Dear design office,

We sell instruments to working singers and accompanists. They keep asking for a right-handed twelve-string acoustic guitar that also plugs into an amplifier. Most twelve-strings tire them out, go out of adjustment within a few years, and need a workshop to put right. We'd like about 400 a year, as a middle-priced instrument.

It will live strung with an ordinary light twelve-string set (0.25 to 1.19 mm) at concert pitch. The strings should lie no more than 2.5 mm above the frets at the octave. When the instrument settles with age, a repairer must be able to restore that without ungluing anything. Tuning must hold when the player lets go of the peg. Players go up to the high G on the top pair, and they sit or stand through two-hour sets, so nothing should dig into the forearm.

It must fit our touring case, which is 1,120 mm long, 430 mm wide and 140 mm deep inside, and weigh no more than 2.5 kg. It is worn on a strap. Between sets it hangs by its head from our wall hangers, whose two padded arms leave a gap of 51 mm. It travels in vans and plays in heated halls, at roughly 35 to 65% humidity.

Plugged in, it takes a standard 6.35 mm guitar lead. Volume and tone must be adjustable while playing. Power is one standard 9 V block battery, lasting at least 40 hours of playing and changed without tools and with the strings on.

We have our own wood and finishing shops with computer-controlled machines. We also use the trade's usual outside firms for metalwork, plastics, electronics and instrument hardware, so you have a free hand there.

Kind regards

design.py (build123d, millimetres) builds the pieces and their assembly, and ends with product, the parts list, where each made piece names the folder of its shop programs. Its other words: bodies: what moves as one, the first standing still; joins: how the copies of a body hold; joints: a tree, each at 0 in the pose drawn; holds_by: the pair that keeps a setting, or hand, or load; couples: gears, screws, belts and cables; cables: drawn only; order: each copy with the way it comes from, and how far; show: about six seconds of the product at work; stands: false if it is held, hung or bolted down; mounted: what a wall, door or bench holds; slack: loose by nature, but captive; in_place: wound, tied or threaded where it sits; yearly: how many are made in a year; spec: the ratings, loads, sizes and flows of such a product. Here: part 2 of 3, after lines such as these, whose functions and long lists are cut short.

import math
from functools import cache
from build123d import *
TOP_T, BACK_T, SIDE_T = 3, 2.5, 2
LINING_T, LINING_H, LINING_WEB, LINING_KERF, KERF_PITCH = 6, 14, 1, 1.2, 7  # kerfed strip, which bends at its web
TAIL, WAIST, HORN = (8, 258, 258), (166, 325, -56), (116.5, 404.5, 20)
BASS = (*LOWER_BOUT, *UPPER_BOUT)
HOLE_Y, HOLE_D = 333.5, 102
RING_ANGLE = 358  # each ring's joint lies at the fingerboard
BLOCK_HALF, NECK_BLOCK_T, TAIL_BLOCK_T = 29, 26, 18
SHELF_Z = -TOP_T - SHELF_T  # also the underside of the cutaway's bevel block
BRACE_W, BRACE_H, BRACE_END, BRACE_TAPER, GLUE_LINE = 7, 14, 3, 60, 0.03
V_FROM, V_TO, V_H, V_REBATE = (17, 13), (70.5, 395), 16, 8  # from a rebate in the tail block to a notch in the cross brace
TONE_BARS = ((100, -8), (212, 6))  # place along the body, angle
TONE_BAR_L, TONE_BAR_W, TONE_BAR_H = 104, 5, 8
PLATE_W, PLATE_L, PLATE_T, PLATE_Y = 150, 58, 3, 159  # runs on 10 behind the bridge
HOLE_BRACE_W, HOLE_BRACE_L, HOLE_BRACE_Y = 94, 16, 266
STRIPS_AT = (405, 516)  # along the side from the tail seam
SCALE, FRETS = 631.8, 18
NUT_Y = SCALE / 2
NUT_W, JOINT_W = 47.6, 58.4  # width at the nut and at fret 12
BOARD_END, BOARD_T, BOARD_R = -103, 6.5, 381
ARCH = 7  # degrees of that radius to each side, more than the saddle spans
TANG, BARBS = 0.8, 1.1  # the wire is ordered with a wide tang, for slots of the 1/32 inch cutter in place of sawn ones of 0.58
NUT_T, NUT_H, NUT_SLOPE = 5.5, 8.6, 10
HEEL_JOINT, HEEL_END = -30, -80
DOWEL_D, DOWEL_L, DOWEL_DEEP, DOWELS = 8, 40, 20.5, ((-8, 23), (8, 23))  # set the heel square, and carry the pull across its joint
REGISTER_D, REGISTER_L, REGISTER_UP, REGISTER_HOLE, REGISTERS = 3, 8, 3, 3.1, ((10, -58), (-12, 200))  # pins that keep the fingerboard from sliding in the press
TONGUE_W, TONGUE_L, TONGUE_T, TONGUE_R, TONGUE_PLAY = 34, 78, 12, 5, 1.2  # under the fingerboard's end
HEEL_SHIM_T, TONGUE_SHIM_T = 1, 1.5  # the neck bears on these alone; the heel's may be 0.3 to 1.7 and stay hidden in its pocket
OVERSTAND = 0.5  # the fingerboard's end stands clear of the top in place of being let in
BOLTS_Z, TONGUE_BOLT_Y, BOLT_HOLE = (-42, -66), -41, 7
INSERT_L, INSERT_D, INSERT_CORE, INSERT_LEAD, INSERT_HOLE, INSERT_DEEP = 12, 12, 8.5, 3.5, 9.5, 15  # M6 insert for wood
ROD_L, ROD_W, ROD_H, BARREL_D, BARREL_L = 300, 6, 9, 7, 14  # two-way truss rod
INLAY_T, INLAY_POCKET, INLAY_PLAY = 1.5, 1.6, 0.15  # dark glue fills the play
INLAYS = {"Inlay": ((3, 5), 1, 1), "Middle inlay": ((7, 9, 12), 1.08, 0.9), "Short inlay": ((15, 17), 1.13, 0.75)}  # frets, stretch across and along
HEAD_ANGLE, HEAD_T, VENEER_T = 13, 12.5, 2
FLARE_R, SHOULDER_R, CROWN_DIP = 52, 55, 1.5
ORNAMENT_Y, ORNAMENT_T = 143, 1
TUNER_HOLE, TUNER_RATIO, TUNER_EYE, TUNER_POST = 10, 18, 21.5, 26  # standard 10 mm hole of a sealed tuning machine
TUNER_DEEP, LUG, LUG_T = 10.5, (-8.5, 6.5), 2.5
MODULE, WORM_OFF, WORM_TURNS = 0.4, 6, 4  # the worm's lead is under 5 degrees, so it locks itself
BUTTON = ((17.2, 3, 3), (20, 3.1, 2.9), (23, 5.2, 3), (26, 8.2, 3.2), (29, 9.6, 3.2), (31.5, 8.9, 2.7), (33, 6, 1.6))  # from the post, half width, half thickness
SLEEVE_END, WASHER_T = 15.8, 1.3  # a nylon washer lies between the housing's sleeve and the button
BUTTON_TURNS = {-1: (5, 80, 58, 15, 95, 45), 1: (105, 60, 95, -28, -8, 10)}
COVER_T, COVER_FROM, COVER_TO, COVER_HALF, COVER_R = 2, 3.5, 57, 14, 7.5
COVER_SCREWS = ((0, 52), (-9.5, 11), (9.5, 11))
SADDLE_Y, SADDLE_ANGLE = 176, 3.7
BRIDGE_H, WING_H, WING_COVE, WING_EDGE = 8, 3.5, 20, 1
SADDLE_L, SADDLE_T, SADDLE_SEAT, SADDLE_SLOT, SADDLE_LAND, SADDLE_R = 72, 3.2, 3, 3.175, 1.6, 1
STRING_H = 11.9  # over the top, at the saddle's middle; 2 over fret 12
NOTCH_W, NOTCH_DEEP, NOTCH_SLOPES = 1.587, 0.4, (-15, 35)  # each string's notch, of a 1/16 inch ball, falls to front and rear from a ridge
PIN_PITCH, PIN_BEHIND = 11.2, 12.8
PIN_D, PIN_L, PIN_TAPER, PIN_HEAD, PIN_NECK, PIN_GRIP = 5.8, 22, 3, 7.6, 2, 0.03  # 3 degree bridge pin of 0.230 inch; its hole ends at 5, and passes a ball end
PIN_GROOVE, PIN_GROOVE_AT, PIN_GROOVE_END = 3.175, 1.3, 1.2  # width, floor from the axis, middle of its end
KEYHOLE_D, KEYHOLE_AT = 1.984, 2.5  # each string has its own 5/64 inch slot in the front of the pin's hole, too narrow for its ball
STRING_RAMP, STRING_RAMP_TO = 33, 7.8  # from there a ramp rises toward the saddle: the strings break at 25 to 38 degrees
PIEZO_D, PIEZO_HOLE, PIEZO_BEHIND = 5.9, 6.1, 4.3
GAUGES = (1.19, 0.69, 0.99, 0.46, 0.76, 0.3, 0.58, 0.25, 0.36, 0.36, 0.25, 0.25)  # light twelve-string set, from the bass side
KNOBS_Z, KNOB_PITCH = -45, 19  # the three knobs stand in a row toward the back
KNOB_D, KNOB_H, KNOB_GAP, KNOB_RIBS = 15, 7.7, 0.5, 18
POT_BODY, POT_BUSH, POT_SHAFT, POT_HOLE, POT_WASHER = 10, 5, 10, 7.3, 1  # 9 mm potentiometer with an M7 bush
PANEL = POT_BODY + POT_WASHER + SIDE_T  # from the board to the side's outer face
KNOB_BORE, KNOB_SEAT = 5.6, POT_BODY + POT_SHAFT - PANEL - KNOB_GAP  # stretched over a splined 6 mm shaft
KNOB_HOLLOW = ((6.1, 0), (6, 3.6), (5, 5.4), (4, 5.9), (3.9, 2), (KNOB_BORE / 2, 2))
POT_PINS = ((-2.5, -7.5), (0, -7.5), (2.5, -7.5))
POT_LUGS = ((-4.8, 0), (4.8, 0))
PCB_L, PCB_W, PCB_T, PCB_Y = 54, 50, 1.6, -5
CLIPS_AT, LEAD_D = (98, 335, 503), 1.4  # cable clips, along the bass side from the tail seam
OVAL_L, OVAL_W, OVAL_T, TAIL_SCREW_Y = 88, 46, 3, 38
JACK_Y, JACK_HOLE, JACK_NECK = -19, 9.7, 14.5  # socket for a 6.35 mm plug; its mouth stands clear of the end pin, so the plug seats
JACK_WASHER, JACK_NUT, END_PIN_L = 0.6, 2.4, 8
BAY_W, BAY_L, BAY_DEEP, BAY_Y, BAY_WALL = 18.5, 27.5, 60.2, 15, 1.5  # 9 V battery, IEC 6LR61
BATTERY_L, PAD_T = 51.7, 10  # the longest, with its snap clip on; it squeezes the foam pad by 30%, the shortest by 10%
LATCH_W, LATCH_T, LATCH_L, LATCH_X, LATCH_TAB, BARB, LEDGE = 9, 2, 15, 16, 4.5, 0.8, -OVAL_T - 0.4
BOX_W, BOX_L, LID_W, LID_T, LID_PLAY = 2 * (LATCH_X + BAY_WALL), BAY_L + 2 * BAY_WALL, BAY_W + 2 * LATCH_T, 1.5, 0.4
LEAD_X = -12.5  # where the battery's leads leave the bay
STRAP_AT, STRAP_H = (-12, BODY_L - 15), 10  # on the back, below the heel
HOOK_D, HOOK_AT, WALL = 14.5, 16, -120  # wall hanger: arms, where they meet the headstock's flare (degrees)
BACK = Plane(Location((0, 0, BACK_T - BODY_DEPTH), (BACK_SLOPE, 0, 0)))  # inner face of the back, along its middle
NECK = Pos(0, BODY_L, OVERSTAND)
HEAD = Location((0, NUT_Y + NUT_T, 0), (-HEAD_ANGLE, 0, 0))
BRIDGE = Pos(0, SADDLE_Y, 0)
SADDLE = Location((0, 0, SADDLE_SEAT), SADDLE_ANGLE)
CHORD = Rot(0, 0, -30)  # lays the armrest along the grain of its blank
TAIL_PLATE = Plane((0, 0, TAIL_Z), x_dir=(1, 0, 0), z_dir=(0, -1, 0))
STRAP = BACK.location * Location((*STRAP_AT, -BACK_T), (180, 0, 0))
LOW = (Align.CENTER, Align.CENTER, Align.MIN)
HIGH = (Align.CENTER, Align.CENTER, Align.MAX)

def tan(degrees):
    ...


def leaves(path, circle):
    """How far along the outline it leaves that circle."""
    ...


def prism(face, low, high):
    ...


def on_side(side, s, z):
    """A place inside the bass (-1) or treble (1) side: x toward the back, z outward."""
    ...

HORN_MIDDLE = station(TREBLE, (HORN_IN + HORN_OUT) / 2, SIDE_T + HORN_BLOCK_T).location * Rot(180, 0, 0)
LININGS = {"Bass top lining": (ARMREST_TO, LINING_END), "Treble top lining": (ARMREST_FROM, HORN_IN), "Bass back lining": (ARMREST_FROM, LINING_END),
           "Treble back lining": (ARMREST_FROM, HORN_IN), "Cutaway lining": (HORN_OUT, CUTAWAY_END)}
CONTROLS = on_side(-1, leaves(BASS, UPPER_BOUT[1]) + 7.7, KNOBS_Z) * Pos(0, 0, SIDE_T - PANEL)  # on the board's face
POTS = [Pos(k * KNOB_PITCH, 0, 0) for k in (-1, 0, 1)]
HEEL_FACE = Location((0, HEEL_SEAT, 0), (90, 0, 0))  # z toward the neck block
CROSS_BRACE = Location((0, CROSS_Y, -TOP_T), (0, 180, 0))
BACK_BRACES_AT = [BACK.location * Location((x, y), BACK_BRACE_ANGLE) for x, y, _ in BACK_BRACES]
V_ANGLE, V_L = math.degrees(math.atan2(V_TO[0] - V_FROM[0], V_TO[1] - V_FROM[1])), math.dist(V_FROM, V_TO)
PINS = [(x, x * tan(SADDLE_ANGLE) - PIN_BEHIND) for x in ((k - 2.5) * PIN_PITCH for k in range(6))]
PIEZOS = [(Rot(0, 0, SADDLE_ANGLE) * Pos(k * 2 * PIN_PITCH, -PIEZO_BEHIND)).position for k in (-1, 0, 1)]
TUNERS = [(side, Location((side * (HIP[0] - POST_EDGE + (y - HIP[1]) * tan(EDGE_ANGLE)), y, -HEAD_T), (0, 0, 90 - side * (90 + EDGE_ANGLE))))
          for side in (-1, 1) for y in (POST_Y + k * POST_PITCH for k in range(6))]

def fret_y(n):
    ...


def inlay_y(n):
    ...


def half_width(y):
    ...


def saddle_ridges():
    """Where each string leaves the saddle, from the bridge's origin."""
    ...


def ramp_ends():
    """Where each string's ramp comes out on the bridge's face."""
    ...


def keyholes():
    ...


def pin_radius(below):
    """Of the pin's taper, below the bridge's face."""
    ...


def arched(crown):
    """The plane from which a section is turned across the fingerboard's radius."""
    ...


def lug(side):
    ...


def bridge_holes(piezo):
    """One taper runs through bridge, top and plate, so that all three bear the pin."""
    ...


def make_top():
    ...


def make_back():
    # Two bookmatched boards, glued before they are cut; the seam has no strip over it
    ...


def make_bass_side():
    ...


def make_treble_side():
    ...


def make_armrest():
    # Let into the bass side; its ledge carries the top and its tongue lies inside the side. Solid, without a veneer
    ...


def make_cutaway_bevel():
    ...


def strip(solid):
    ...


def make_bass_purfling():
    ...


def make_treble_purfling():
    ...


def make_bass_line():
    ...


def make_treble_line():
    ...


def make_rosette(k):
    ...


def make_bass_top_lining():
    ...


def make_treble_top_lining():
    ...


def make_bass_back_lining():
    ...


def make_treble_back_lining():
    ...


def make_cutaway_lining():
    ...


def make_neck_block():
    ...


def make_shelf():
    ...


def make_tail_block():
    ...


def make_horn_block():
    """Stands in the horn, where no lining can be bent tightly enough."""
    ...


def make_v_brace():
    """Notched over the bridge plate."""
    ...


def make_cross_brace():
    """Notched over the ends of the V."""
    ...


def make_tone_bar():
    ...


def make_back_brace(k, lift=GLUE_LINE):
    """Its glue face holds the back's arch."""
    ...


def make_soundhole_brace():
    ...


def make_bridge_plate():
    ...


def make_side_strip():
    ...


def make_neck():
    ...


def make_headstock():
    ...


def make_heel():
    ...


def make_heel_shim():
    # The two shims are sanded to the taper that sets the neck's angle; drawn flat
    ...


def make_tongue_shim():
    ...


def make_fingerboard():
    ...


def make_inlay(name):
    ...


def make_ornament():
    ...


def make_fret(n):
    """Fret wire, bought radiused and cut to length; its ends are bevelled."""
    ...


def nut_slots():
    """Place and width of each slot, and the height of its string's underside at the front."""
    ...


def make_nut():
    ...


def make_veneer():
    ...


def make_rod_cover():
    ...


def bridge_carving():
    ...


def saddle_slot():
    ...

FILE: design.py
def string_groove(place, slope):
    """Round-bottomed; its floor passes through the place and rises toward the nut."""
    with BuildPart() as groove:
        with BuildSketch(Plane(Location(place, (90 + slope, 0, 0)))), Locations((0, 3)):
            SlotOverall(6, NOTCH_W, rotation=90)
        extrude(amount=(STRING_RAMP_TO - KEYHOLE_AT) / math.cos(math.radians(STRING_RAMP)), both=True)
    return groove.part

def make_bridge():
    with BuildPart() as bridge:
        add(bridge_carving())
        add(prism(saddle_slot(), SADDLE_SEAT, BRIDGE_H + 1), mode=Mode.SUBTRACT)
        add([string_groove(end, STRING_RAMP) & prism(Face.make_rect(SADDLE_L, 2 * (STRING_RAMP_TO - KEYHOLE_AT), Plane((0, end[1], 0))), 0, BRIDGE_H + 1) for end in ramp_ends()], mode=Mode.SUBTRACT)
        add(bridge_holes(PIEZO_HOLE), mode=Mode.SUBTRACT)
    return bridge.part


def make_saddle():
    """Its notches keep the strings of each pair apart, and give each its own length."""
    high = STRING_H + NOTCH_DEEP - SADDLE_SEAT
    with BuildPart() as saddle:
        with BuildSketch(arched(high)):
            RectangleRounded(SADDLE_LAND + 2 * SADDLE_R, 2 * high, SADDLE_R, align=(Align.CENTER, Align.MAX))
        revolve(axis=Axis((0, 0, high - BOARD_R), (0, 1, 0)), revolution_arc=2 * ARCH)
        with BuildSketch():
            SlotOverall(SADDLE_L, SADDLE_T)
        extrude(amount=high + 1, mode=Mode.INTERSECT)
        for slope in NOTCH_SLOPES:
            add([SADDLE.inverse() * string_groove(ridge, slope) for ridge in saddle_ridges()], mode=Mode.SUBTRACT)
    return saddle.part


def pin_profile():
    """Radius and height of its turning points, from the tip to the top of the head; z = 0 is the bridge's face."""
    radius, neck = PIN_HEAD / 2, pin_radius(-PIN_NECK)
    middle = PIN_NECK + math.sqrt(radius**2 - neck**2)
    return [(pin_radius(PIN_L) - 0.6, -PIN_L), (pin_radius(PIN_L - 0.6), 0.6 - PIN_L), (neck, PIN_NECK), (radius, middle), (1.5, middle + math.sqrt(radius**2 - 1.5**2))]


def make_bridge_pin():
    """The groove faces +y and leaves room for the twisted ends of both strings of a pair."""
    points = pin_profile()
    with BuildPart() as pin:
        with BuildSketch(Plane.XZ):
            with BuildLine():
                Polyline(points[-1], (0, points[-1][1]), (0, -PIN_L), *points[:3])
                ThreePointArc(*points[2:])
            make_face()
        revolve(axis=Axis.Z)
        with BuildSketch(Plane.XZ.offset(-PIN_GROOVE_AT)), Locations((0, PIN_GROOVE_END - PIN_L)):
            SlotCenterToCenter(2 * PIN_L, PIN_GROOVE, rotation=90)
        extrude(amount=-PIN_HEAD, mode=Mode.SUBTRACT)
    return pin.part


# ---- Electrics


def make_preamp_board():
    """Its parts face the side; the three potentiometers carry it."""
    with BuildPart() as board:
        with BuildSketch():
            with Locations((0, PCB_Y)):
                RectangleRounded(PCB_L, PCB_W, 2)
            with Locations(*POTS):
                with Locations(*POT_PINS):
                    Circle(0.5, mode=Mode.SUBTRACT)
                with Locations(*POT_LUGS):
                    SlotOverall(1.8, 1.1, rotation=90, mode=Mode.SUBTRACT)
        extrude(amount=PCB_T)
    return board.part


def make_knob():
    """Low and ribbed; hollow for the nut, and pushed on the splined 6 mm shaft."""
    with BuildPart() as knob:
        Cone(KNOB_D / 2, KNOB_D / 2 - 0.4, KNOB_H, align=LOW)
        fillet(knob.edges().sort_by(Axis.Z)[-1], 4)
        with PolarLocations(KNOB_D / 2 - 1, KNOB_RIBS), Locations(Location((0, 0, KNOB_H - 1.1), (0, -45, 0))):
            Cylinder(0.7, KNOB_H, mode=Mode.SUBTRACT)
        with BuildSketch(Plane.XZ) as hollow:
            Polygon(*KNOB_HOLLOW, (KNOB_BORE / 2, KNOB_SEAT), (0, KNOB_SEAT), (0, 0), align=None)
            fillet(hollow.vertices().filter_by(lambda v: v.X > 0 and v.Y > 0), 0.35)
        revolve(axis=Axis.Z, mode=Mode.SUBTRACT)
    return knob.part


def make_tail_plate():
    """Oval plate with the jack's hole, and the battery's bay behind it."""
    with BuildPart() as plate:
        with BuildSketch():
            SlotOverall(OVAL_L, OVAL_W, rotation=90)
        extrude(amount=-OVAL_T)
        with BuildSketch(Plane((0, BAY_Y, 0))):
            RectangleRounded(BAY_W + 2 * BAY_WALL, BOX_L, 3)
            RectangleRounded(BOX_W, LATCH_W + 2 * (LID_PLAY + BAY_WALL), BAY_WALL)
        extrude(amount=-BAY_DEEP - BAY_WALL)
        with BuildSketch(Plane((0, BAY_Y, 0))):
            RectangleRounded(BAY_W, BAY_L, 1.5)
            Rectangle(2 * LATCH_X, LATCH_W + 2 * LID_PLAY)  # for the latches, and the leads behind them
        extrude(amount=-BAY_DEEP, mode=Mode.SUBTRACT)
        with BuildSketch(Plane((0, BAY_Y, 0))):
            RectangleRounded(LID_W + 2 * LID_PLAY, BOX_L, 2)
        extrude(amount=-LID_T, mode=Mode.SUBTRACT)
        with Locations((LEAD_X, BAY_Y, -BAY_DEEP)):
            Cylinder(3, 3 * BAY_WALL, mode=Mode.SUBTRACT)
        with Locations((0, BAY_Y, -OVAL_T)):
            Box(BOX_W + 1, LATCH_W + 2 * LID_PLAY, 5, align=HIGH, mode=Mode.SUBTRACT)  # windows for the barbs
        with Locations((0, JACK_Y)):
            Hole(JACK_HOLE / 2)
        with GridLocations(0, 2 * TAIL_SCREW_Y, 1, 2):
            CounterSinkHole(1.7, 3.1, counter_sink_angle=90)
    return plate.part


def make_battery_lid():
    """Two hairpin latches, one at each side and clear of end pin and strap, catch behind the plate with square barbs, and let go when their tabs are pinched."""
    wide = LATCH_X - BAY_W / 2
    with BuildPart() as lid:
        with BuildSketch():
            RectangleRounded(LID_W, BOX_L - 2 * LID_PLAY, 2)
        extrude(amount=-LID_T)
        with BuildSketch(Plane.XZ):
            with Locations((LATCH_X - wide / 2, 0)):
                SlotOverall(2 * LATCH_L, wide, rotation=90)
                SlotOverall(2 * (LATCH_L - LATCH_T), wide - 2 * LATCH_T, rotation=90, mode=Mode.SUBTRACT)
                Rectangle(wide, LATCH_L, align=(Align.CENTER, Align.MIN), mode=Mode.SUBTRACT)
            with Locations((LATCH_X, 0)):
                Rectangle(LATCH_T, LATCH_TAB, align=(Align.MAX, Align.MIN))
                Polygon((0, LEDGE), (0, LEDGE - 3.5), (BARB, LEDGE - 1), (BARB, LEDGE), align=None)
            mirror(about=Plane.YZ)
        extrude(amount=LATCH_W / 2, both=True)
    return lid.part

# ---- Bought parts


def turned(*points):
    with BuildPart() as part:
        with BuildSketch(Plane.XZ):
            Polygon(*points, align=None)
        revolve(axis=Axis.Z)
    return part.part


def make_tuner_housing(side):
    """The headstock's back lies on z = 0, the post runs along z and the button along x."""
    with BuildPart() as housing:
        with BuildSketch(), Locations((0, side * WORM_OFF / 2)):
            RectangleRounded(14, WORM_OFF + 13, 5)
        extrude(amount=-TUNER_DEEP)
        fillet(housing.faces().sort_by(Axis.Z)[0].edges(), 2.5)
        with BuildSketch():
            SlotCenterPoint(lug(side).position / 2, lug(side).position, 6)
        extrude(amount=-LUG_T)
        Cylinder(TUNER_HOLE / 2 - 0.1, 6, align=LOW)
        Cylinder(4, 6, align=LOW, mode=Mode.SUBTRACT)
        Cylinder(3.05, 16, mode=Mode.SUBTRACT)
        with Locations((0, 0, -TUNER_DEEP / 2)):
            Cylinder(4.2, 2.2, mode=Mode.SUBTRACT)
        with Locations(Location((0, side * WORM_OFF, -TUNER_DEEP / 2), (0, 90, 0))):
            add(turned((0, 4.5), (2.4, 4.5), (2.4, SLEEVE_END - 5.5), (3.2, SLEEVE_END - 4.5), (3.2, SLEEVE_END - 1), (2.6, SLEEVE_END), (0, SLEEVE_END)))
            Cylinder(2.9, WORM_TURNS * math.pi * MODULE + 0.2, mode=Mode.SUBTRACT)
            Cylinder(1.85, 2 * BUTTON[0][0], mode=Mode.SUBTRACT)
        with Locations(lug(side) * Location((0, 0, -LUG_T), (180, 0, 0))):
            CounterSinkHole(1.2, 2.2, LUG_T, counter_sink_angle=90)
    return housing.part


def make_tuner_washer():
    return turned((1.85, SLEEVE_END), (2.7, SLEEVE_END), (2.7, SLEEVE_END + WASHER_T), (1.85, SLEEVE_END + WASHER_T))


def make_tuner_bushing():
    face = HEAD_T + VENEER_T
    with BuildPart() as bushing:
        add(turned((0, 1.5), (4, 1.5), (4, face), (7.4, face), (7.4, face + 0.4), (6.4, face + 1), (0, face + 1)))
        with BuildSketch(Plane.XY.offset(face + 1)):
            RegularPolygon(5, 6, major_radius=False)
        extrude(amount=2.5)
        chamfer(bushing.faces().sort_by(Axis.Z)[-1].edges(), 0.4)
        Cylinder(3.05, 4 * face, mode=Mode.SUBTRACT)
    return bushing.part


def make_tuner_post():
    """With its worm wheel."""
    pitch = MODULE * TUNER_RATIO / 2
    with BuildPart() as post:
        with BuildSketch(Plane.XZ):
            with BuildLine():
                Polyline((3, TUNER_EYE - 3), (3, -7.8), (0, -7.8), (0, TUNER_POST), (2.2, TUNER_POST), (3, TUNER_POST - 0.8), (3, TUNER_EYE + 3))
                ThreePointArc((3, TUNER_EYE + 3), (2.3, TUNER_EYE), (3, TUNER_EYE - 3))
            make_face()
        revolve(axis=Axis.Z)
        with BuildSketch(Plane.XY.offset(-TUNER_DEEP / 2)), PolarLocations(pitch, TUNER_RATIO, 90):
            Polygon((-2 * MODULE, -0.24), (0, -0.24), (MODULE, -0.06), (MODULE, 0.06), (0, 0.24), (-2 * MODULE, 0.24), align=None)
        extrude(amount=1, both=True)
        with Locations(Location((0, 0, TUNER_EYE), (0, 90, 0))):
            Cylinder(0.9, 12, mode=Mode.SUBTRACT)
    return post.part


def make_tuner_button():
    """With its right-handed worm, along x."""
    lead, pitch = math.pi * MODULE, WORM_OFF - MODULE * TUNER_RATIO / 2
    flank = [(pitch + up, side * (lead / 4 + up * tan(20))) for side, up in ((-1, -0.5), (-1, 0.5), (1, 0.5), (1, -0.5))]
    groove = Solid.sweep(Face(Wire.make_polygon([(0, r, z) for r, z in flank])), Wire(Edge.make_helix(lead, lead, pitch).rotate(Axis.Z, 90)), is_frenet=True)
    with BuildPart() as worm:
        Cylinder(pitch + MODULE, WORM_TURNS * lead)
        for turn in range(-WORM_TURNS // 2 - 1, WORM_TURNS // 2 + 1):
            add(Pos(0, 0, turn * lead) * groove, mode=Mode.SUBTRACT)
    with BuildPart() as button:
        for x, wide, thick in BUTTON:
            with BuildSketch(Plane.YZ.offset(x)):
                Ellipse(wide + 0.05, thick)
        loft()
        with Locations(Location((-6, 0, 0), (0, 90, 0))):
            Cylinder(1.8, BUTTON[1][0] + 6, align=LOW)
        add(Rot(0, 90, 0) * worm.part)
        with Locations(Location((BUTTON[-1][0], 0, 0), (0, 90, 0))):
            Cylinder(1.5, 0.6, align=LOW)
    return button.part


def make_wood_screw(d, long):
    with BuildPart() as screw:
        add(turned((0, 0), (0, -long), (0.1, -long), (d / 2, 1.2 * d - long), (d / 2, -d / 2), (d, 0)))
        with PolarLocations(0, 2, angular_range=180):
            Box(d, d / 4, d / 2, mode=Mode.SUBTRACT)
    return screw.part


def with_socket(part, key, top, deep):
    with BuildPart() as driven:
        add(part)
        with BuildSketch(Plane.XY.offset(top)):
            RegularPolygon(key / 2, 6, major_radius=False)
        extrude(amount=-deep, mode=Mode.SUBTRACT)
    return driven.part


def make_bolt(long, plain):
    return with_socket(turned((0, 2), (0, -long), (2.4, -long), (3, 0.6 - long), (3, -plain), (2.65, -plain), (2.65, 0), (7.25, 0), (7.25, 1.1), (5.6, 2)), 4, 2, 2.6)


def make_insert():
    return with_socket(turned((3, 0), (3, -INSERT_L), (INSERT_CORE / 2, -INSERT_L), (INSERT_D / 2, 1 - INSERT_L), (INSERT_D / 2, 0)), 6.2, 0, 4)


def make_register_pin():
    with BuildPart() as pin:
        Cylinder(REGISTER_D / 2, REGISTER_L, align=LOW)
        chamfer(pin.edges().filter_by(GeomType.CIRCLE), 0.3)
    return pin.part


def make_rod_bar():
    """Runs along x from the key's end; the rod's axis is x."""
    with BuildPart() as bar:
        with Locations((BARREL_L + 0.3, 0, 3)):
            Box(ROD_L - BARREL_L - 0.3, ROD_W, ROD_H - 6, align=(Align.MIN, Align.CENTER, Align.MIN))
        with Locations((BARREL_L + 5.3, 0, -3), (ROD_L - 5, 0, -3)):
            Box(10, ROD_W, ROD_H, align=LOW)
        Cylinder(2.53, 2 * (ROD_L - 2), rotation=(0, 90, 0), mode=Mode.SUBTRACT)
    return bar.part


def make_rod_screw():
    rod = turned((0, 0), (0, 3 - ROD_L), (2.5, 3 - ROD_L), (2.5, -BARREL_L), (BARREL_D / 2, -BARREL_L), (BARREL_D / 2, -0.4), (BARREL_D / 2 - 0.4, 0))
    return strip(with_socket(rod, 4, 0, 8).rotate(Axis.Y, -90))


def make_pickup():
    """A bar under the bridge plate, with three posts whose piezo elements bear on the back of the saddle."""
    with BuildPart() as pickup:
        with Locations((0, -1.5, -TOP_T - PLATE_T)):
            Box(5 * PIN_PITCH, 9, 5, align=HIGH)
        with BuildSketch(Plane((0, -PIEZO_BEHIND, -TOP_T - PLATE_T))), GridLocations(2 * PIN_PITCH, 0, 3, 1):
            Circle(PIEZO_D / 2)
        extrude(amount=TOP_T + PLATE_T + BRIDGE_H - 0.3)
        with Locations((0, 0, SADDLE_SEAT - 0.5)):
            Box(SADDLE_L, SADDLE_T, BRIDGE_H, align=LOW, mode=Mode.SUBTRACT)
        with Locations((0, -PIEZO_BEHIND, BRIDGE_H)), GridLocations(2 * PIN_PITCH, 0, 3, 1):
            Cylinder(1.5, 6, align=HIGH, mode=Mode.SUBTRACT)
    return pickup.part


def make_set_screw():
    return with_socket(turned((0, 0), (0, -6), (1.15, -6), (1.5, -5.65), (1.5, 0)), 1.5, 0, 2)


def make_pot_body():
    with BuildPart() as body:
        with Locations((0, -0.3, 0)):
            Box(9.5, 10.6, POT_BODY, align=LOW)
        with Locations((0, -5.55, 5)):
            Box(8.5, 4.5, 1.6)
        with Locations(*[(*at, -3.5) for at in POT_PINS]):
            Box(0.8, 0.4, 8.5, align=LOW)
        with Locations(*[(*at, -3.5) for at in POT_LUGS]):
            Box(0.6, 1.4, POT_BODY + 3.5, align=LOW)
        Cylinder(3.5, POT_BODY + POT_BUSH, align=LOW)
        with Locations((0, 0, POT_BODY - 2)):
            Cylinder(3.06, 2 * POT_BUSH, align=LOW, mode=Mode.SUBTRACT)
    return body.part


def make_pot_shaft():
    with BuildPart() as shaft:
        add(turned((0, POT_BODY - 1.8), (3, POT_BODY - 1.8), (3, POT_BODY + POT_SHAFT - 0.4), (2.6, POT_BODY + POT_SHAFT), (0, POT_BODY + POT_SHAFT)))
        with BuildSketch(Plane.XY.offset(POT_BODY + POT_BUSH)), PolarLocations(3, 18):
            Rectangle(0.5, 0.4)  # splines
        extrude(amount=POT_SHAFT, mode=Mode.SUBTRACT)
    return shaft.part


def make_pot_washer():
    return turned((3.6, POT_BODY), (6, POT_BODY), (6, POT_BODY + POT_WASHER), (3.6, POT_BODY + POT_WASHER))


def make_pot_nut():
    with BuildPart() as nut:
        with BuildSketch(Plane.XY.offset(PANEL)):
            RegularPolygon(5, 6, major_radius=False)
            Circle(3.5, mode=Mode.SUBTRACT)
        extrude(amount=2)
    return nut.part


JACK_TAGS = ((-3.5, 3), (3.5, 3), (0, -4))  # tip, ring, sleeve


def make_jack():
    """Its metal barrel seats behind the tail plate at z = 0; neck 3/8-32."""
    with BuildPart() as jack:
        Cylinder(7.5, 25, align=HIGH)
        Cylinder(4.75, JACK_NECK, align=LOW)
        with Locations((0, 0, JACK_NECK)):
            Cylinder(3.225, 31, align=HIGH, mode=Mode.SUBTRACT)
        with Locations(*[(*at, -25) for at in JACK_TAGS]):
            Box(2, 0.5, 6, align=HIGH)
    return jack.part


def make_jack_washer():
    return turned((4.85, 0), (8, 0), (8, JACK_WASHER), (4.85, JACK_WASHER))


def make_jack_nut():
    with BuildPart() as nut:
        with BuildSketch():
            RegularPolygon(6.5, 6, major_radius=False)
            Circle(4.75, mode=Mode.SUBTRACT)
        extrude(amount=JACK_NUT)
    return nut.part


def make_end_pin():
    """A strap button for leather to 4.5 thick; it is screwed against the jack's nut, and each locks the other."""
    return turned((4.75, 0), (7, 0), (7, 0.7), (5.7, 1), (5.7, 5.5), (8.5, 6), (8.5, 7.2), (7.5, END_PIN_L), (4.75, END_PIN_L))


def make_strap_button():
    return turned((1.8, 0), (5.5, 0), (5.5, 1.5), (3.3, 3.5), (3.3, 6), (6.5, 8), (6.5, 9.2), (5.5, STRAP_H), (3.5, STRAP_H), (1.8, STRAP_H - 1.7))


def make_battery():
    with BuildPart() as battery:
        with BuildSketch():
            RectangleRounded(17.5, 26.5, 2.2)
        extrude(amount=-46.2)
        with BuildSketch():
            RectangleRounded(13, 26, 4)
        extrude(amount=-BATTERY_L)
    return battery.part


def make_cable_clip():
    """Sticks to the side at z = 0; the leads pass under its hook along y."""
    with BuildPart() as clip:
        with BuildSketch(Plane.XZ):
            Polygon((-7, 0), (-7, -1.5), (-5, -1.5), (-5, -5), (5, -5), (5, -2.2), (4, -2.2), (4, -4), (-4, -4), (-4, -1.5), (7, -1.5), (7, 0), align=None)
        extrude(amount=4, both=True)
    return clip.part


def make_ball_end():
    return turned((0.8, -1.3), (2, -1.3), (2, -0.7), (1.5, 0), (2, 0.7), (2, 1.3), (0.8, 1.3))


def make_wall_hanger():
    """Two padded arms, on which the flare of the headstock rests."""
    reach = FLARE_R - HOOK_D / 2
    x, y = NUT_W / 2 + FLARE_R - reach * math.cos(math.radians(HOOK_AT)), reach * math.sin(math.radians(HOOK_AT))
    bend = -HEAD_T - 2
    with BuildPart() as yoke:
        with BuildLine():
            Line((x, y, 10), (x, y, bend))
            ThreePointArc((x, y, bend), (0, y, bend - x), (-x, y, bend))
            Line((-x, y, bend), (-x, y, 10))
        with BuildSketch(Plane((x, y, 10))):
            Circle(HOOK_D / 2)
        sweep()
        fillet(yoke.edges().group_by(Axis.Z)[-1], 2)
        with Locations((x, y, 16.3), (-x, y, 16.3)):
            Sphere(HOOK_D / 2, mode=Mode.SUBTRACT)
    root = (HEAD * Pos(0, y, bend - x)).position
    with BuildPart() as hanger:
        with BuildSketch(Plane((0, root.Y, WALL))):
            RectangleRounded(44, 64, 12)
            with GridLocations(0, 44, 1, 2):
                Circle(2.25, mode=Mode.SUBTRACT)  # for the wall's screws
        extrude(amount=8)
        with Locations((0, root.Y, WALL)):
            Cylinder(5, root.Z - WALL, align=LOW)
        add(HEAD * yoke.part)
    return hanger.part


# ---- Assembly: the guitar hangs upright, its top toward -y.

G = Location((0, 0, JACK_NECK - OVAL_T), (90, 0, 0))
N, B, C, T = G * NECK, G * BRIDGE, G * CONTROLS, G * TAIL_PLATE.location
H = N * HEAD
S = B * Rot(0, 0, SADDLE_ANGLE)
UNDER = G * Location((0, 0, -TOP_T), (0, 180, 0))
ROD = N * Location((0, NUT_Y, 3 - ROD_H), (0, 0, -90))
JACK = T * Pos(0, JACK_Y, -OVAL_T)
BATTERY = T * Pos(0, BAY_Y, -LID_T)
CLIPS = [G * on_side(-1, s, KNOBS_Z) for s in CLIPS_AT]
TURNS = [side * angle + 90 * (1 + side) for side in (-1, 1) for angle in BUTTON_TURNS[side]]
WORMS = [H * place * Location((0, side * WORM_OFF, -TUNER_DEEP / 2), (turn, 0, 0)) for (side, place), turn in zip(TUNERS, TURNS)]
POSTS = [H * place * Rot(0, 0, side * (turn - 90 * (1 + side)) / TUNER_RATIO) for (side, place), turn in zip(TUNERS, TURNS)]
BALLS = [B * Location((x, y + 1.6, -TOP_T - PLATE_T - 2), (0, 90, 0)) for x, y in keyholes()]
FIXINGS = [N * HEEL_FACE * Pos(0, z) for z in BOLTS_Z] + [N * Location((0, TONGUE_BOLT_Y, -TONGUE_T), (180, 0, 0))]


def tone_bar_place(side, y, angle):
    x = V_FROM[0] + (y - V_FROM[1]) * tan(V_ANGLE) + BRACE_W / 2 + 1
    return UNDER * Location((side * x, y), 90 - side * (90 - angle)) * Pos(TONE_BAR_L / 2, 0)


def at(place, x=0, y=0, z=0):
    return [round(v, 3) for v in (place * Pos(x, y, z)).position]


def way(place, x=0, y=0, z=0):
    return [round(v, 5) for v in (place * Pos(x, y, z)).position - place.position]


if __name__ == "__main__":
    v_brace, tone_bar, side_strip, pin, knob = make_v_brace(), make_tone_bar(), make_side_strip(), make_bridge_pin(), make_knob()
    housings, bushing, post, button = {side: make_tuner_housing(side) for side in (-1, 1)}, make_tuner_bushing(), make_tuner_post(), make_tuner_button()
    small_screw, tail_screw, set_screw, insert, heel_bolt = make_wood_screw(2.2, 10), make_wood_screw(3, 16), make_set_screw(), make_insert(), make_bolt(40, 10)
    pot_body, pot_shaft, pot_washer, pot_nut = make_pot_body(), make_pot_shaft(), make_pot_washer(), make_pot_nut()
    ball, cable_clip, tuner_washer = make_ball_end(), make_cable_clip(), make_tuner_washer()
    dowel, register = Cylinder(DOWEL_D / 2, DOWEL_L), make_register_pin()
    inlays = {name: [N * Pos(0, inlay_y(n), BOARD_T - INLAY_POCKET) * inlay for n in INLAYS[name][0]] for name in INLAYS for inlay in [make_inlay(name)]}
    frets = {n: N * Pos(0, fret_y(n), BOARD_T) * make_fret(n) for n in range(1, FRETS + 1)}
    back_braces = [G * place * make_back_brace(k) for k, place in enumerate(BACK_BRACES_AT)]
    rosette = [G * Location((0, HOLE_Y), 270 - RING_ANGLE / 2) * make_rosette(k) for k in range(3)]
    assembly = Compound(children=[
        G * make_bass_side(),  # Bass side-1
        G * make_treble_side(),  # Treble side-1
        G * make_neck_block(),  # Neck block-1
        G * make_shelf(),  # Shelf-1
        G * make_tail_block(),  # Tail block-1
        G * HORN_MIDDLE * make_horn_block(),  # Horn block-1
        G * CHORD.inverse() * make_armrest(),  # Armrest-1
        G * make_cutaway_bevel(),  # Cutaway bevel-1
        G * make_bass_top_lining(),  # Bass top lining-1
        G * make_treble_top_lining(),  # Treble top lining-1
        G * make_bass_back_lining(),  # Bass back lining-1
        G * make_treble_back_lining(),  # Treble back lining-1
        G * make_cutaway_lining(),  # Cutaway lining-1
        *[G * on_side(side, s, -TOP_T - LINING_H - 1) * side_strip for side in (1, -1) for s in STRIPS_AT],  # Side strip
        G * BACK.location * make_back(),  # Back-1
        back_braces[0],  # Back brace A-1
        back_braces[1],  # Back brace B-1
        back_braces[2],  # Back brace C-1
        back_braces[3],  # Back brace D-1
        G * make_top(),  # Top-1
        rosette[0],  # Rosette inner line-1
        rosette[1],  # Rosette-1
        rosette[2],  # Rosette outer line-1
        G * make_bass_purfling(),  # Bass purfling-1
        G * make_treble_purfling(),  # Treble purfling-1
        G * make_bass_line(),  # Bass line-1
        G * make_treble_line(),  # Treble line-1
        *[UNDER * Location((side * V_FROM[0], V_FROM[1]), 90 - side * V_ANGLE) * Pos(V_L / 2, 0) * v_brace for side in (-1, 1)],  # V brace
        G * CROSS_BRACE * make_cross_brace(),  # Cross brace-1
        *[tone_bar_place(side, *bar) * tone_bar for side in (-1, 1) for bar in TONE_BARS],  # Tone bar
        G * Pos(0, HOLE_BRACE_Y, -TOP_T) * make_soundhole_brace(),  # Soundhole brace-1
        B * make_bridge_plate(),  # Bridge plate-1
        B * make_bridge(),  # Bridge-1
        B * SADDLE * make_saddle(),  # Saddle-1
        *[B * Pos(*place, BRIDGE_H) * pin for place in PINS],  # Bridge pin
        *[place * ball for place in BALLS],  # Ball end
        N * make_neck(),  # Neck-1
        N * make_heel(),  # Heel-1
        H * make_headstock(),  # Headstock-1
        *[N * Pos(*place, HEEL_JOINT) * dowel for place in DOWELS],  # Heel dowel
        *[N * Pos(*place, REGISTER_UP - REGISTER_L) * register for place in REGISTERS],  # Register pin
        *[place * insert for place in FIXINGS],  # Insert
        N * HEEL_FACE * make_heel_shim(),  # Heel shim-1

        N * Pos(0, -TONGUE_L, -TONGUE_T) * make_tongue_shim(),  # Tongue shim-1
        *[place * Pos(0, 0, HEEL_SHIM_T + NECK_BLOCK_T) * heel_bolt for place in FIXINGS[:2]],  # Heel bolt
        FIXINGS[2] * Pos(0, 0, OVERSTAND - SHELF_Z - TONGUE_T) * make_bolt(20, 2),  # Tongue bolt-1
        ROD * make_rod_bar(),  # Truss rod bar-1
        ROD * make_rod_screw(),  # Truss rod screw-1
        N * make_fingerboard(),  # Fingerboard-1
        *inlays["Inlay"],  # Inlay
        *inlays["Middle inlay"],  # Middle inlay
        *inlays["Short inlay"],  # Short inlay
        frets[1],  # Fret 1-1
        frets[2],  # Fret 2-1
        frets[3],  # Fret 3-1
        frets[4],  # Fret 4-1
        frets[5],  # Fret 5-1
        frets[6],  # Fret 6-1
        frets[7],  # Fret 7-1
        frets[8],  # Fret 8-1
        frets[9],  # Fret 9-1
        frets[10],  # Fret 10-1
        frets[11],  # Fret 11-1
        frets[12],  # Fret 12-1
        frets[13],  # Fret 13-1
        frets[14],  # Fret 14-1
        frets[15],  # Fret 15-1
        frets[16],  # Fret 16-1
        frets[17],  # Fret 17-1
        frets[18],  # Fret 18-1
        N * Pos(0, NUT_Y) * make_nut(),  # Nut-1
        H * make_veneer(),  # Head veneer-1
        H * Pos(0, ORNAMENT_Y, VENEER_T - ORNAMENT_T) * make_ornament(),  # Head ornament-1
        H * Pos(0, 0, VENEER_T) * make_rod_cover(),  # Rod cover-1
        *[H * Pos(*place, VENEER_T + COVER_T) * small_screw for place in COVER_SCREWS],  # Cover screw
        *[H * place * housings[side] for side, place in TUNERS[:6]],  # Bass tuner
        *[H * place * housings[side] for side, place in TUNERS[6:]],  # Treble tuner
        *[H * place * bushing for _, place in TUNERS],  # Tuner bushing
        *[place * post for place in POSTS],  # Tuner post
        *[place * button for place in WORMS],  # Tuner button
        *[place * Rot(0, 90, 0) * tuner_washer for place in WORMS],  # Tuner washer
        *[H * place * lug(side) * Location((0, 0, -LUG_T), (180, 0, 0)) * small_screw for side, place in TUNERS],  # Tuner screw
        S * make_pickup(),  # Pickup-1
        *[B * Pos(place.X, place.Y, BRIDGE_H) * set_screw for place in PIEZOS],  # Pickup screw
        C * Pos(0, 0, -PCB_T) * make_preamp_board(),  # Preamp board-1
        *[C * place * pot_body for place in POTS],  # Potentiometer
        *[C * place * pot_shaft for place in POTS],  # Potentiometer shaft
        *[C * place * pot_washer for place in POTS],  # Potentiometer washer
        *[C * place * pot_nut for place in POTS],  # Potentiometer nut
        *[C * place * Pos(0, 0, PANEL + KNOB_GAP) * knob for place in POTS],  # Knob
        *[place * cable_clip for place in CLIPS],  # Cable clip
        T * make_tail_plate(),  # Tail plate-1
        *[T * Pos(0, side * TAIL_SCREW_Y) * tail_screw for side in (-1, 1)],  # Tail screw
        JACK * make_jack(),  # Jack-1
        T * Pos(0, JACK_Y) * make_jack_washer(),  # Jack washer-1
        T * Pos(0, JACK_Y, JACK_WASHER) * make_jack_nut(),  # Jack nut-1
        T * Pos(0, JACK_Y, JACK_WASHER + JACK_NUT) * make_end_pin(),  # End pin-1
        BATTERY * make_battery(),  # Battery-1
        T * Pos(0, BAY_Y) * make_battery_lid(),  # Battery lid-1
        T * Pos(0, BAY_Y, -BAY_DEEP) * Box(16, 24, PAD_T, align=LOW),  # Battery pad-1
        G * STRAP * make_strap_button(),  # Strap button-1
        G * STRAP * Pos(0, 0, STRAP_H) * make_wood_screw(3.5, 25),  # Strap screw-1
        N * make_wall_hanger(),  # Wall hanger-1
    ])


FRONT, REAR, UP, DOWN, FACE = [0, -1, 0], [0, 1, 0], [0, 0, 1], [0, 0, -1], way(H, z=1)
STAIN, PLAIN, BRONZE = "#3b1c12", "steel", "#d99a68 bronze"
AMBER, EBONY, PEARL = "#d9a05e spruce", "#1f1b1a rosewood", "#eceaf0 plastic"


def copies(name, count):
    return [f"{name}-{k + 1}" for k in range(count)]


def made(material, finish, *names):
    return {name: {"folder": name.lower().replace(" ", "_"), "material": material, "finish": finish} for name in names}


def bought(name, material, finish, grams, *threads):
    return {"bought": name, "material": material, "finish": finish, "grams": grams,
            "threads": [{"male": male, "d": d, "pitch": pitch, "from": a, "to": b} for male, d, pitch, a, b in threads]}


def joined(how, first, *others):
    return [[a if "-" in a else a + "-1" for a in (first, other)] + [how] for other in others]


def put(way_in, travel, *names):
    return [{"put": [name + "-1"] if isinstance(name, str) and name[0] != "@" else [name] if isinstance(name, str) else name, "from": way_in, "travel": travel} for name in names]


def through_hole(names, place, *clear):
    """The way in through the soundhole, from its place outward."""
    x, y, z = map(sum, zip(at(place), *clear))
    return {"put": names, "path": [*clear, [-x, 0, G.position.Z + HOLE_Y - z], [0, -y - 60, 0]]}


def string(k):
    (x, ridge, high), (_, lip, _), r = saddle_ridges()[k], ramp_ends()[k], GAUGES[k] / 2
    ramp = STRING_RAMP_TO - KEYHOLE_AT - KEYHOLE_D / 2
    slot, _, floor = nut_slots()[k]
    n = k if k < 6 else 17 - k
    side, post, waist = TUNERS[n][0], H * TUNERS[n][1], 2.4 + r
    points = [at(BALLS[k]), at(B, x, lip - ramp - r, -TOP_T - PLATE_T), at(B, x, lip - ramp - r, BRIDGE_H - ramp * tan(STRING_RAMP) + r / 2), at(B, x, ridge, high + r),
              at(N, slot, NUT_Y, floor + r), at(N, slot, NUT_Y + NUT_T, floor + r - NUT_T * tan(NUT_SLOPE)), at(post, -waist, 0, TUNER_EYE - 1.2)]
    if high - BRIDGE_H < (ridge - lip) * tan(STRING_RAMP - 2):  # the outer strings lie on their ramps
        points.insert(3, at(B, x, lip - r / 2, BRIDGE_H + r))
    if n % 6 == 1:  # on each side the second string brushes the first post
        points.insert(-1, at(H * TUNERS[n - 1][1], -waist, 0, TUNER_EYE + 0.6))
    through = []
    for a, b in zip(map(Vector, points), map(Vector, points[1:])):
        along = (b - a).normalized()
        through += [["guitar" if through else f"ball {k + 1}", list(a + along * 0.3), list(along)], ["guitar", list(b - along * 0.3), list(along)]]
    through += [["guitar", at(post, u * waist, v * waist, TUNER_EYE - 1.2), way(post, side * v, -side * u)] for u, v in ((0, side), (1, 0), (0, -side))]
    through += [[f"post {n + 1}", at(POSTS[n], u, 0, TUNER_EYE), way(POSTS[n], x=1)] for u in (-2, 4)]
    return {"d": GAUGES[k], "finish": BRONZE if GAUGES[k] > 0.4 else PLAIN, "through": through}


def lead(finish, *stops):
    return {"d": LEAD_D, "finish": finish, "through": [["guitar", at(place), way(place, z=sense)] for place, sense in stops]}


def clipped(k):
    """Five leads lie side by side through the clips and round the waist."""
    places = [*CLIPS[:2], G * on_side(-1, leaves(BASS, WAIST) - 29, KNOBS_Z) * Pos(0, 0, -3), CLIPS[2]]
    return [(place * Location((k * LEAD_D, 0, -3), (90, 0, 0)), 1) for place in places]


def from_battery(side):
    """Out of the bay, and round a loop that lets the battery be drawn out."""
    return [(BATTERY * Location((-6.5, side, 2.5 - BATTERY_L), (0, -90, 0)), 1), (BATTERY * Pos(LEAD_X, side, -BAY_DEEP), -1),
            (BATTERY * Location((LEAD_X - 16, side, -BATTERY_L - 50), (0, 90, 0)), -1), (BATTERY * Pos(LEAD_X - 28, side, -BATTERY_L - 20), 1)]


def plug(place, pin):
    return (C * Pos(place[0] + 2 * pin, place[1], -PCB_T), 1)


def tag(k):
    return JACK * Pos(*JACK_TAGS[k], -30)


TUNER = f"mini tuning machine {TUNER_RATIO}:1, sealed, gold"
POT = "PCB potentiometer 9 mm, 50k linear, centre detent, M7 bush, splined shaft 10"
SOCKET = "end-pin jack socket 6.35 mm, stereo, metal barrel, with lock washer and nut"
TRUSS = "double-action truss rod for a twelve-fret neck, 300 long"
HOUSINGS = copies("Bass tuner", 6) + copies("Treble tuner", 6)
CONTROL_NAMES = ("volume", "treble", "bass")
FRET_NAMES = [f"Fret {n}" for n in range(1, FRETS + 1)]
INLAY_COPIES = [copy for name in INLAYS for copy in copies(name, len(INLAYS[name][0]))]
RINGS = ("Rosette inner line", "Rosette", "Rosette outer line")
BACK_BRACE_NAMES = [f"Back brace {letter}" for letter in "ABCD"]
BLOCKS = ("Neck block", "Tail block")
CABLE_CLIPS = copies("Cable clip", len(CLIPS))

product = {
    "name": "Twelve-string acoustic-electric guitar",
    "yearly": 400,
    "pieces": {
        # Body and neck are levelled, stained and varnished once glued up; each piece lists its share of that coat
        **made("spruce", AMBER, "Top"),  # heat-aged spruce
        **made("maple", "maple", "Back", "Bridge plate"),
        **made("maple", STAIN + " maple", "Bass side", "Treble side", "Neck", "Headstock", "Heel"),
        **made("mahogany", STAIN + " mahogany", "Armrest", "Cutaway bevel"),
        **made("mahogany", "mahogany", "Neck block", "Horn block", "Heel shim", "Tongue shim"),
        **made("plywood", "plywood", "Shelf", "Tail block"),
        **made("spruce", "spruce", "V brace", "Cross brace", "Tone bar", "Soundhole brace", "Side strip", *BACK_BRACE_NAMES),
        **made("acacia", "mahogany", "Bass purfling", "Treble purfling"),
        **made("walnut", "walnut", "Bass line", "Treble line", *RINGS[::2]),
        **made("maple", "#80602f maple", "Rosette"),
        **made("rosewood", EBONY, "Fingerboard", "Head veneer", "Bridge", "Bridge pin"),
        **made("rosewood", "rosewood", "Rod cover"),
        **made("acrylic", PEARL, *INLAYS, "Head ornament"),
        **made("phenolic laminate", "black plastic", "Nut"),
        **made("phenolic laminate", "white plastic", "Saddle"),
        **made("TPE", "dark grey rubber", "Knob"),
        **made("PA12", "black plastic", "Tail plate", "Battery lid"),
        **made("FR4", "green", "Preamp board"),
        **{name: bought(f"fret wire 2 x 1, tang {TANG}, {BARBS} over the barbs, radiused {BOARD_R}, cut to {2 * half_width(fret_y(n)):.1f}", "nickel silver", "nickel", 1.2) for n, name in enumerate(FRET_NAMES, 1)},
        **{name: bought(f"kerfed guitar lining {LINING_T} x {LINING_H}, mahogany, cut to {end - start:.0f}", "mahogany", "mahogany", round(0.04 * (end - start))) for name, (start, end) in LININGS.items()},
        **{name: bought(TUNER, "zinc alloy", "gold", 13, (False, 8, 0.75, [0, 0, 6], [0, 0, 0])) for name in ("Bass tuner", "Treble tuner")},
        "Tuner bushing": bought(TUNER, "brass", "gold", 3, (True, 8, 0.75, [0, 0, 1.5], [0, 0, HEAD_T + VENEER_T])),
        "Tuner post": bought(TUNER, "steel", "gold", 5),
        "Tuner button": bought(TUNER, "zinc alloy", "gold", 7),
        "Tuner washer": bought(TUNER, "PA6", "white plastic", 0.02),
        "Tuner screw": {"bought": "WOOD 2.2x10", "finish": "gold"},
        "Cover screw": {"bought": "WOOD 2.2x10", "finish": "blackened steel"},
        "Tail screw": {"bought": "WOOD 3x16", "finish": "blackened steel"},
        "Strap screw": {"bought": "WOOD 3.5x25", "finish": "gold"},
        "Pickup screw": {"bought": "ISO4026 M3x6", "finish": "blackened steel"},
        "Heel dowel": bought("wood dowel 8 x 40, beech, fluted", "beech", "beech", 1.4),
        "Register pin": {"bought": "ISO2338 3x8"},
        "Insert": bought("screw-in insert M6 x 12 for hardwood", "zinc alloy", "zinc", 1.7, (False, 6, 1, [0, 0, -INSERT_L], [0, 0, -4]),
                         (True, INSERT_D, -INSERT_LEAD, [0, 0, 0], [0, 0, -INSERT_L])),
        "Heel bolt": bought("furniture connector bolt M6 x 40, 4 mm hex socket, zinc steel", "zinc steel", "zinc steel", 8.9, (True, 6, 1, [0, 0, -40], [0, 0, -10])),
        "Tongue bolt": bought("furniture connector bolt M6 x 20, 4 mm hex socket, zinc steel", "zinc steel", "zinc steel", 5.5, (True, 6, 1, [0, 0, -20], [0, 0, -2])),
        "Truss rod bar": bought(TRUSS, "steel", "steel", 48),
        "Truss rod screw": bought(TRUSS, "steel", "black steel", 46),
        "Ball end": bought("ball end of a guitar string, light twelve-string set", "brass", "brass", 0.2),
        "Pickup": bought("behind-the-saddle piezo pickup, three elements", "ABS", "black plastic", 8, *[(False, 3, 0.5, [k * 2 * PIN_PITCH, -PIEZO_BEHIND, BRIDGE_H - 0.3], [k * 2 * PIN_PITCH, -PIEZO_BEHIND, BRIDGE_H - 6]) for k in (-1, 0, 1)]),
        "Potentiometer": bought(POT, "zinc steel", "zinc steel", 3.4, (True, 7, 0.75, [0, 0, POT_BODY + 0.5], [0, 0, POT_BODY + POT_BUSH])),
        "Potentiometer shaft": bought(POT, "aluminium", "aluminium", 0.8),
        "Potentiometer nut": bought(POT, "brass", "nickel", 0.7, (False, 7, 0.75, [0, 0, PANEL], [0, 0, PANEL + 2])),
        "Potentiometer washer": bought(POT, "zinc steel", "zinc steel", 0.6),
        "Cable clip": bought("self-adhesive cable clip 8 x 14, nylon", "PA6", "black plastic", 0.4),
        "Jack": bought(SOCKET, "brass", "nickel", 18, (True, 9.5, 0.794, [0, 0, 0], [0, 0, JACK_NECK])),
        "Jack washer": bought(SOCKET, "zinc steel", "zinc steel", 0.5),
        "Jack nut": bought(SOCKET, "brass", "nickel", 1.5, (False, 9.5, 0.794, [0, 0, 0], [0, 0, JACK_NUT])),
        "End pin": bought("strap nut 3/8-32 for an end-pin jack", "brass", "gold", 4.5, (False, 9.5, 0.794, [0, 0, 0], [0, 0, END_PIN_L])),
        "Battery": bought("9 V block battery 6LR61 with snap clip, 0.55 Ah", "steel case with cells", "printed grey", 48),
        "Battery pad": bought("self-adhesive foam pad 16 x 24 x 10", "foam", "black foam", 0.1),
        "Strap button": bought("guitar strap button 13 x 10", "brass", "gold", 5),
        "Wall hanger": bought("guitar wall hanger with padded arms", "steel", "#2e2e31 plastic", 110),  # not sold with the guitar; its wall screws are left out
    },
    "bodies": {
        "guitar": ["Wall hanger-1"],
        "truss rod": ["Truss rod screw-1"],
        **{f"{part} {k}": [f"Tuner {part}-{k}"] for k in range(1, 13) for part in ("button", "post")},
        **{f"ball {k}": [f"Ball end-{k}"] for k in range(1, 13)},
        **{name: [f"Potentiometer shaft-{k}", f"Knob-{k}"] for k, name in enumerate(CONTROL_NAMES, 1)},
    },
    "joins": [
        *joined("glue", "Bass side", *BLOCKS, "Treble side", "Shelf", "Armrest", "Bass top lining", "Bass back lining", "Side strip-3", "Side strip-4", "Back", "Bass purfling"),
        *joined("glue", "Treble side", *BLOCKS, "Horn block", "Cutaway bevel", "Treble top lining", "Treble back lining", "Cutaway lining", "Side strip-1", "Side strip-2", "Back", "Treble purfling"),
        *joined("glue", "Neck block", "Shelf", "Cutaway bevel"),
        *joined("glue", "Back", *BLOCKS, "Horn block", "Bass back lining", "Treble back lining", "Cutaway lining", *BACK_BRACE_NAMES),
        *[join for name in BACK_BRACE_NAMES for join in joined("glue", name, "Bass back lining", "Treble back lining")],
        *joined("glue", "Top", "Shelf", "Tail block", "Horn block", "Bass top lining", "Treble top lining", "Armrest", "Cutaway bevel", "Bass purfling", "Treble purfling", "Bass line", "Treble line", *RINGS),
        *joined("glue", "Top", "Cross brace", *copies("V brace", 2), *copies("Tone bar", 4), "Soundhole brace", "Bridge plate", "Bridge"),
        *joined("glue", "Cross brace", "Bass top lining", "Treble top lining", "Shelf", *copies("V brace", 2)),
        *joined("glue", "Tail block", *copies("V brace", 2)),
        *joined("glue", "Bridge plate", "Pickup", *copies("V brace", 2)),  # the pickup's bar is stuck on
        *joined("glue", "Neck", "Headstock", "Heel", *copies("Heel dowel", 2), "Fingerboard", *copies("Register pin", 2)),
        *joined("glue", "Headstock", "Fingerboard", "Head veneer", "Nut"),
        *joined("glue", "Heel", *copies("Heel dowel", 2)),
        *joined("glue", "Fingerboard", *INLAY_COPIES),
        *joined("glue", "Head veneer", "Head ornament"),
        *joined("press", "Fingerboard", *FRET_NAMES),
        *joined("press", "Bridge", "Saddle", *copies("Bridge pin", 6)),
        *joined("solder", "Preamp board", *copies("Potentiometer", 3)),
        *[[f"Knob-{k}", f"Potentiometer shaft-{k}", "press"] for k in (1, 2, 3)],
        *joined("snap", "Battery lid", "Tail plate"),
        *joined("glue", "Tail plate", "Battery pad"),
        *joined("glue", "Bass side", *CABLE_CLIPS),
        *joined("rests", "Headstock", "Wall hanger"),
    ],
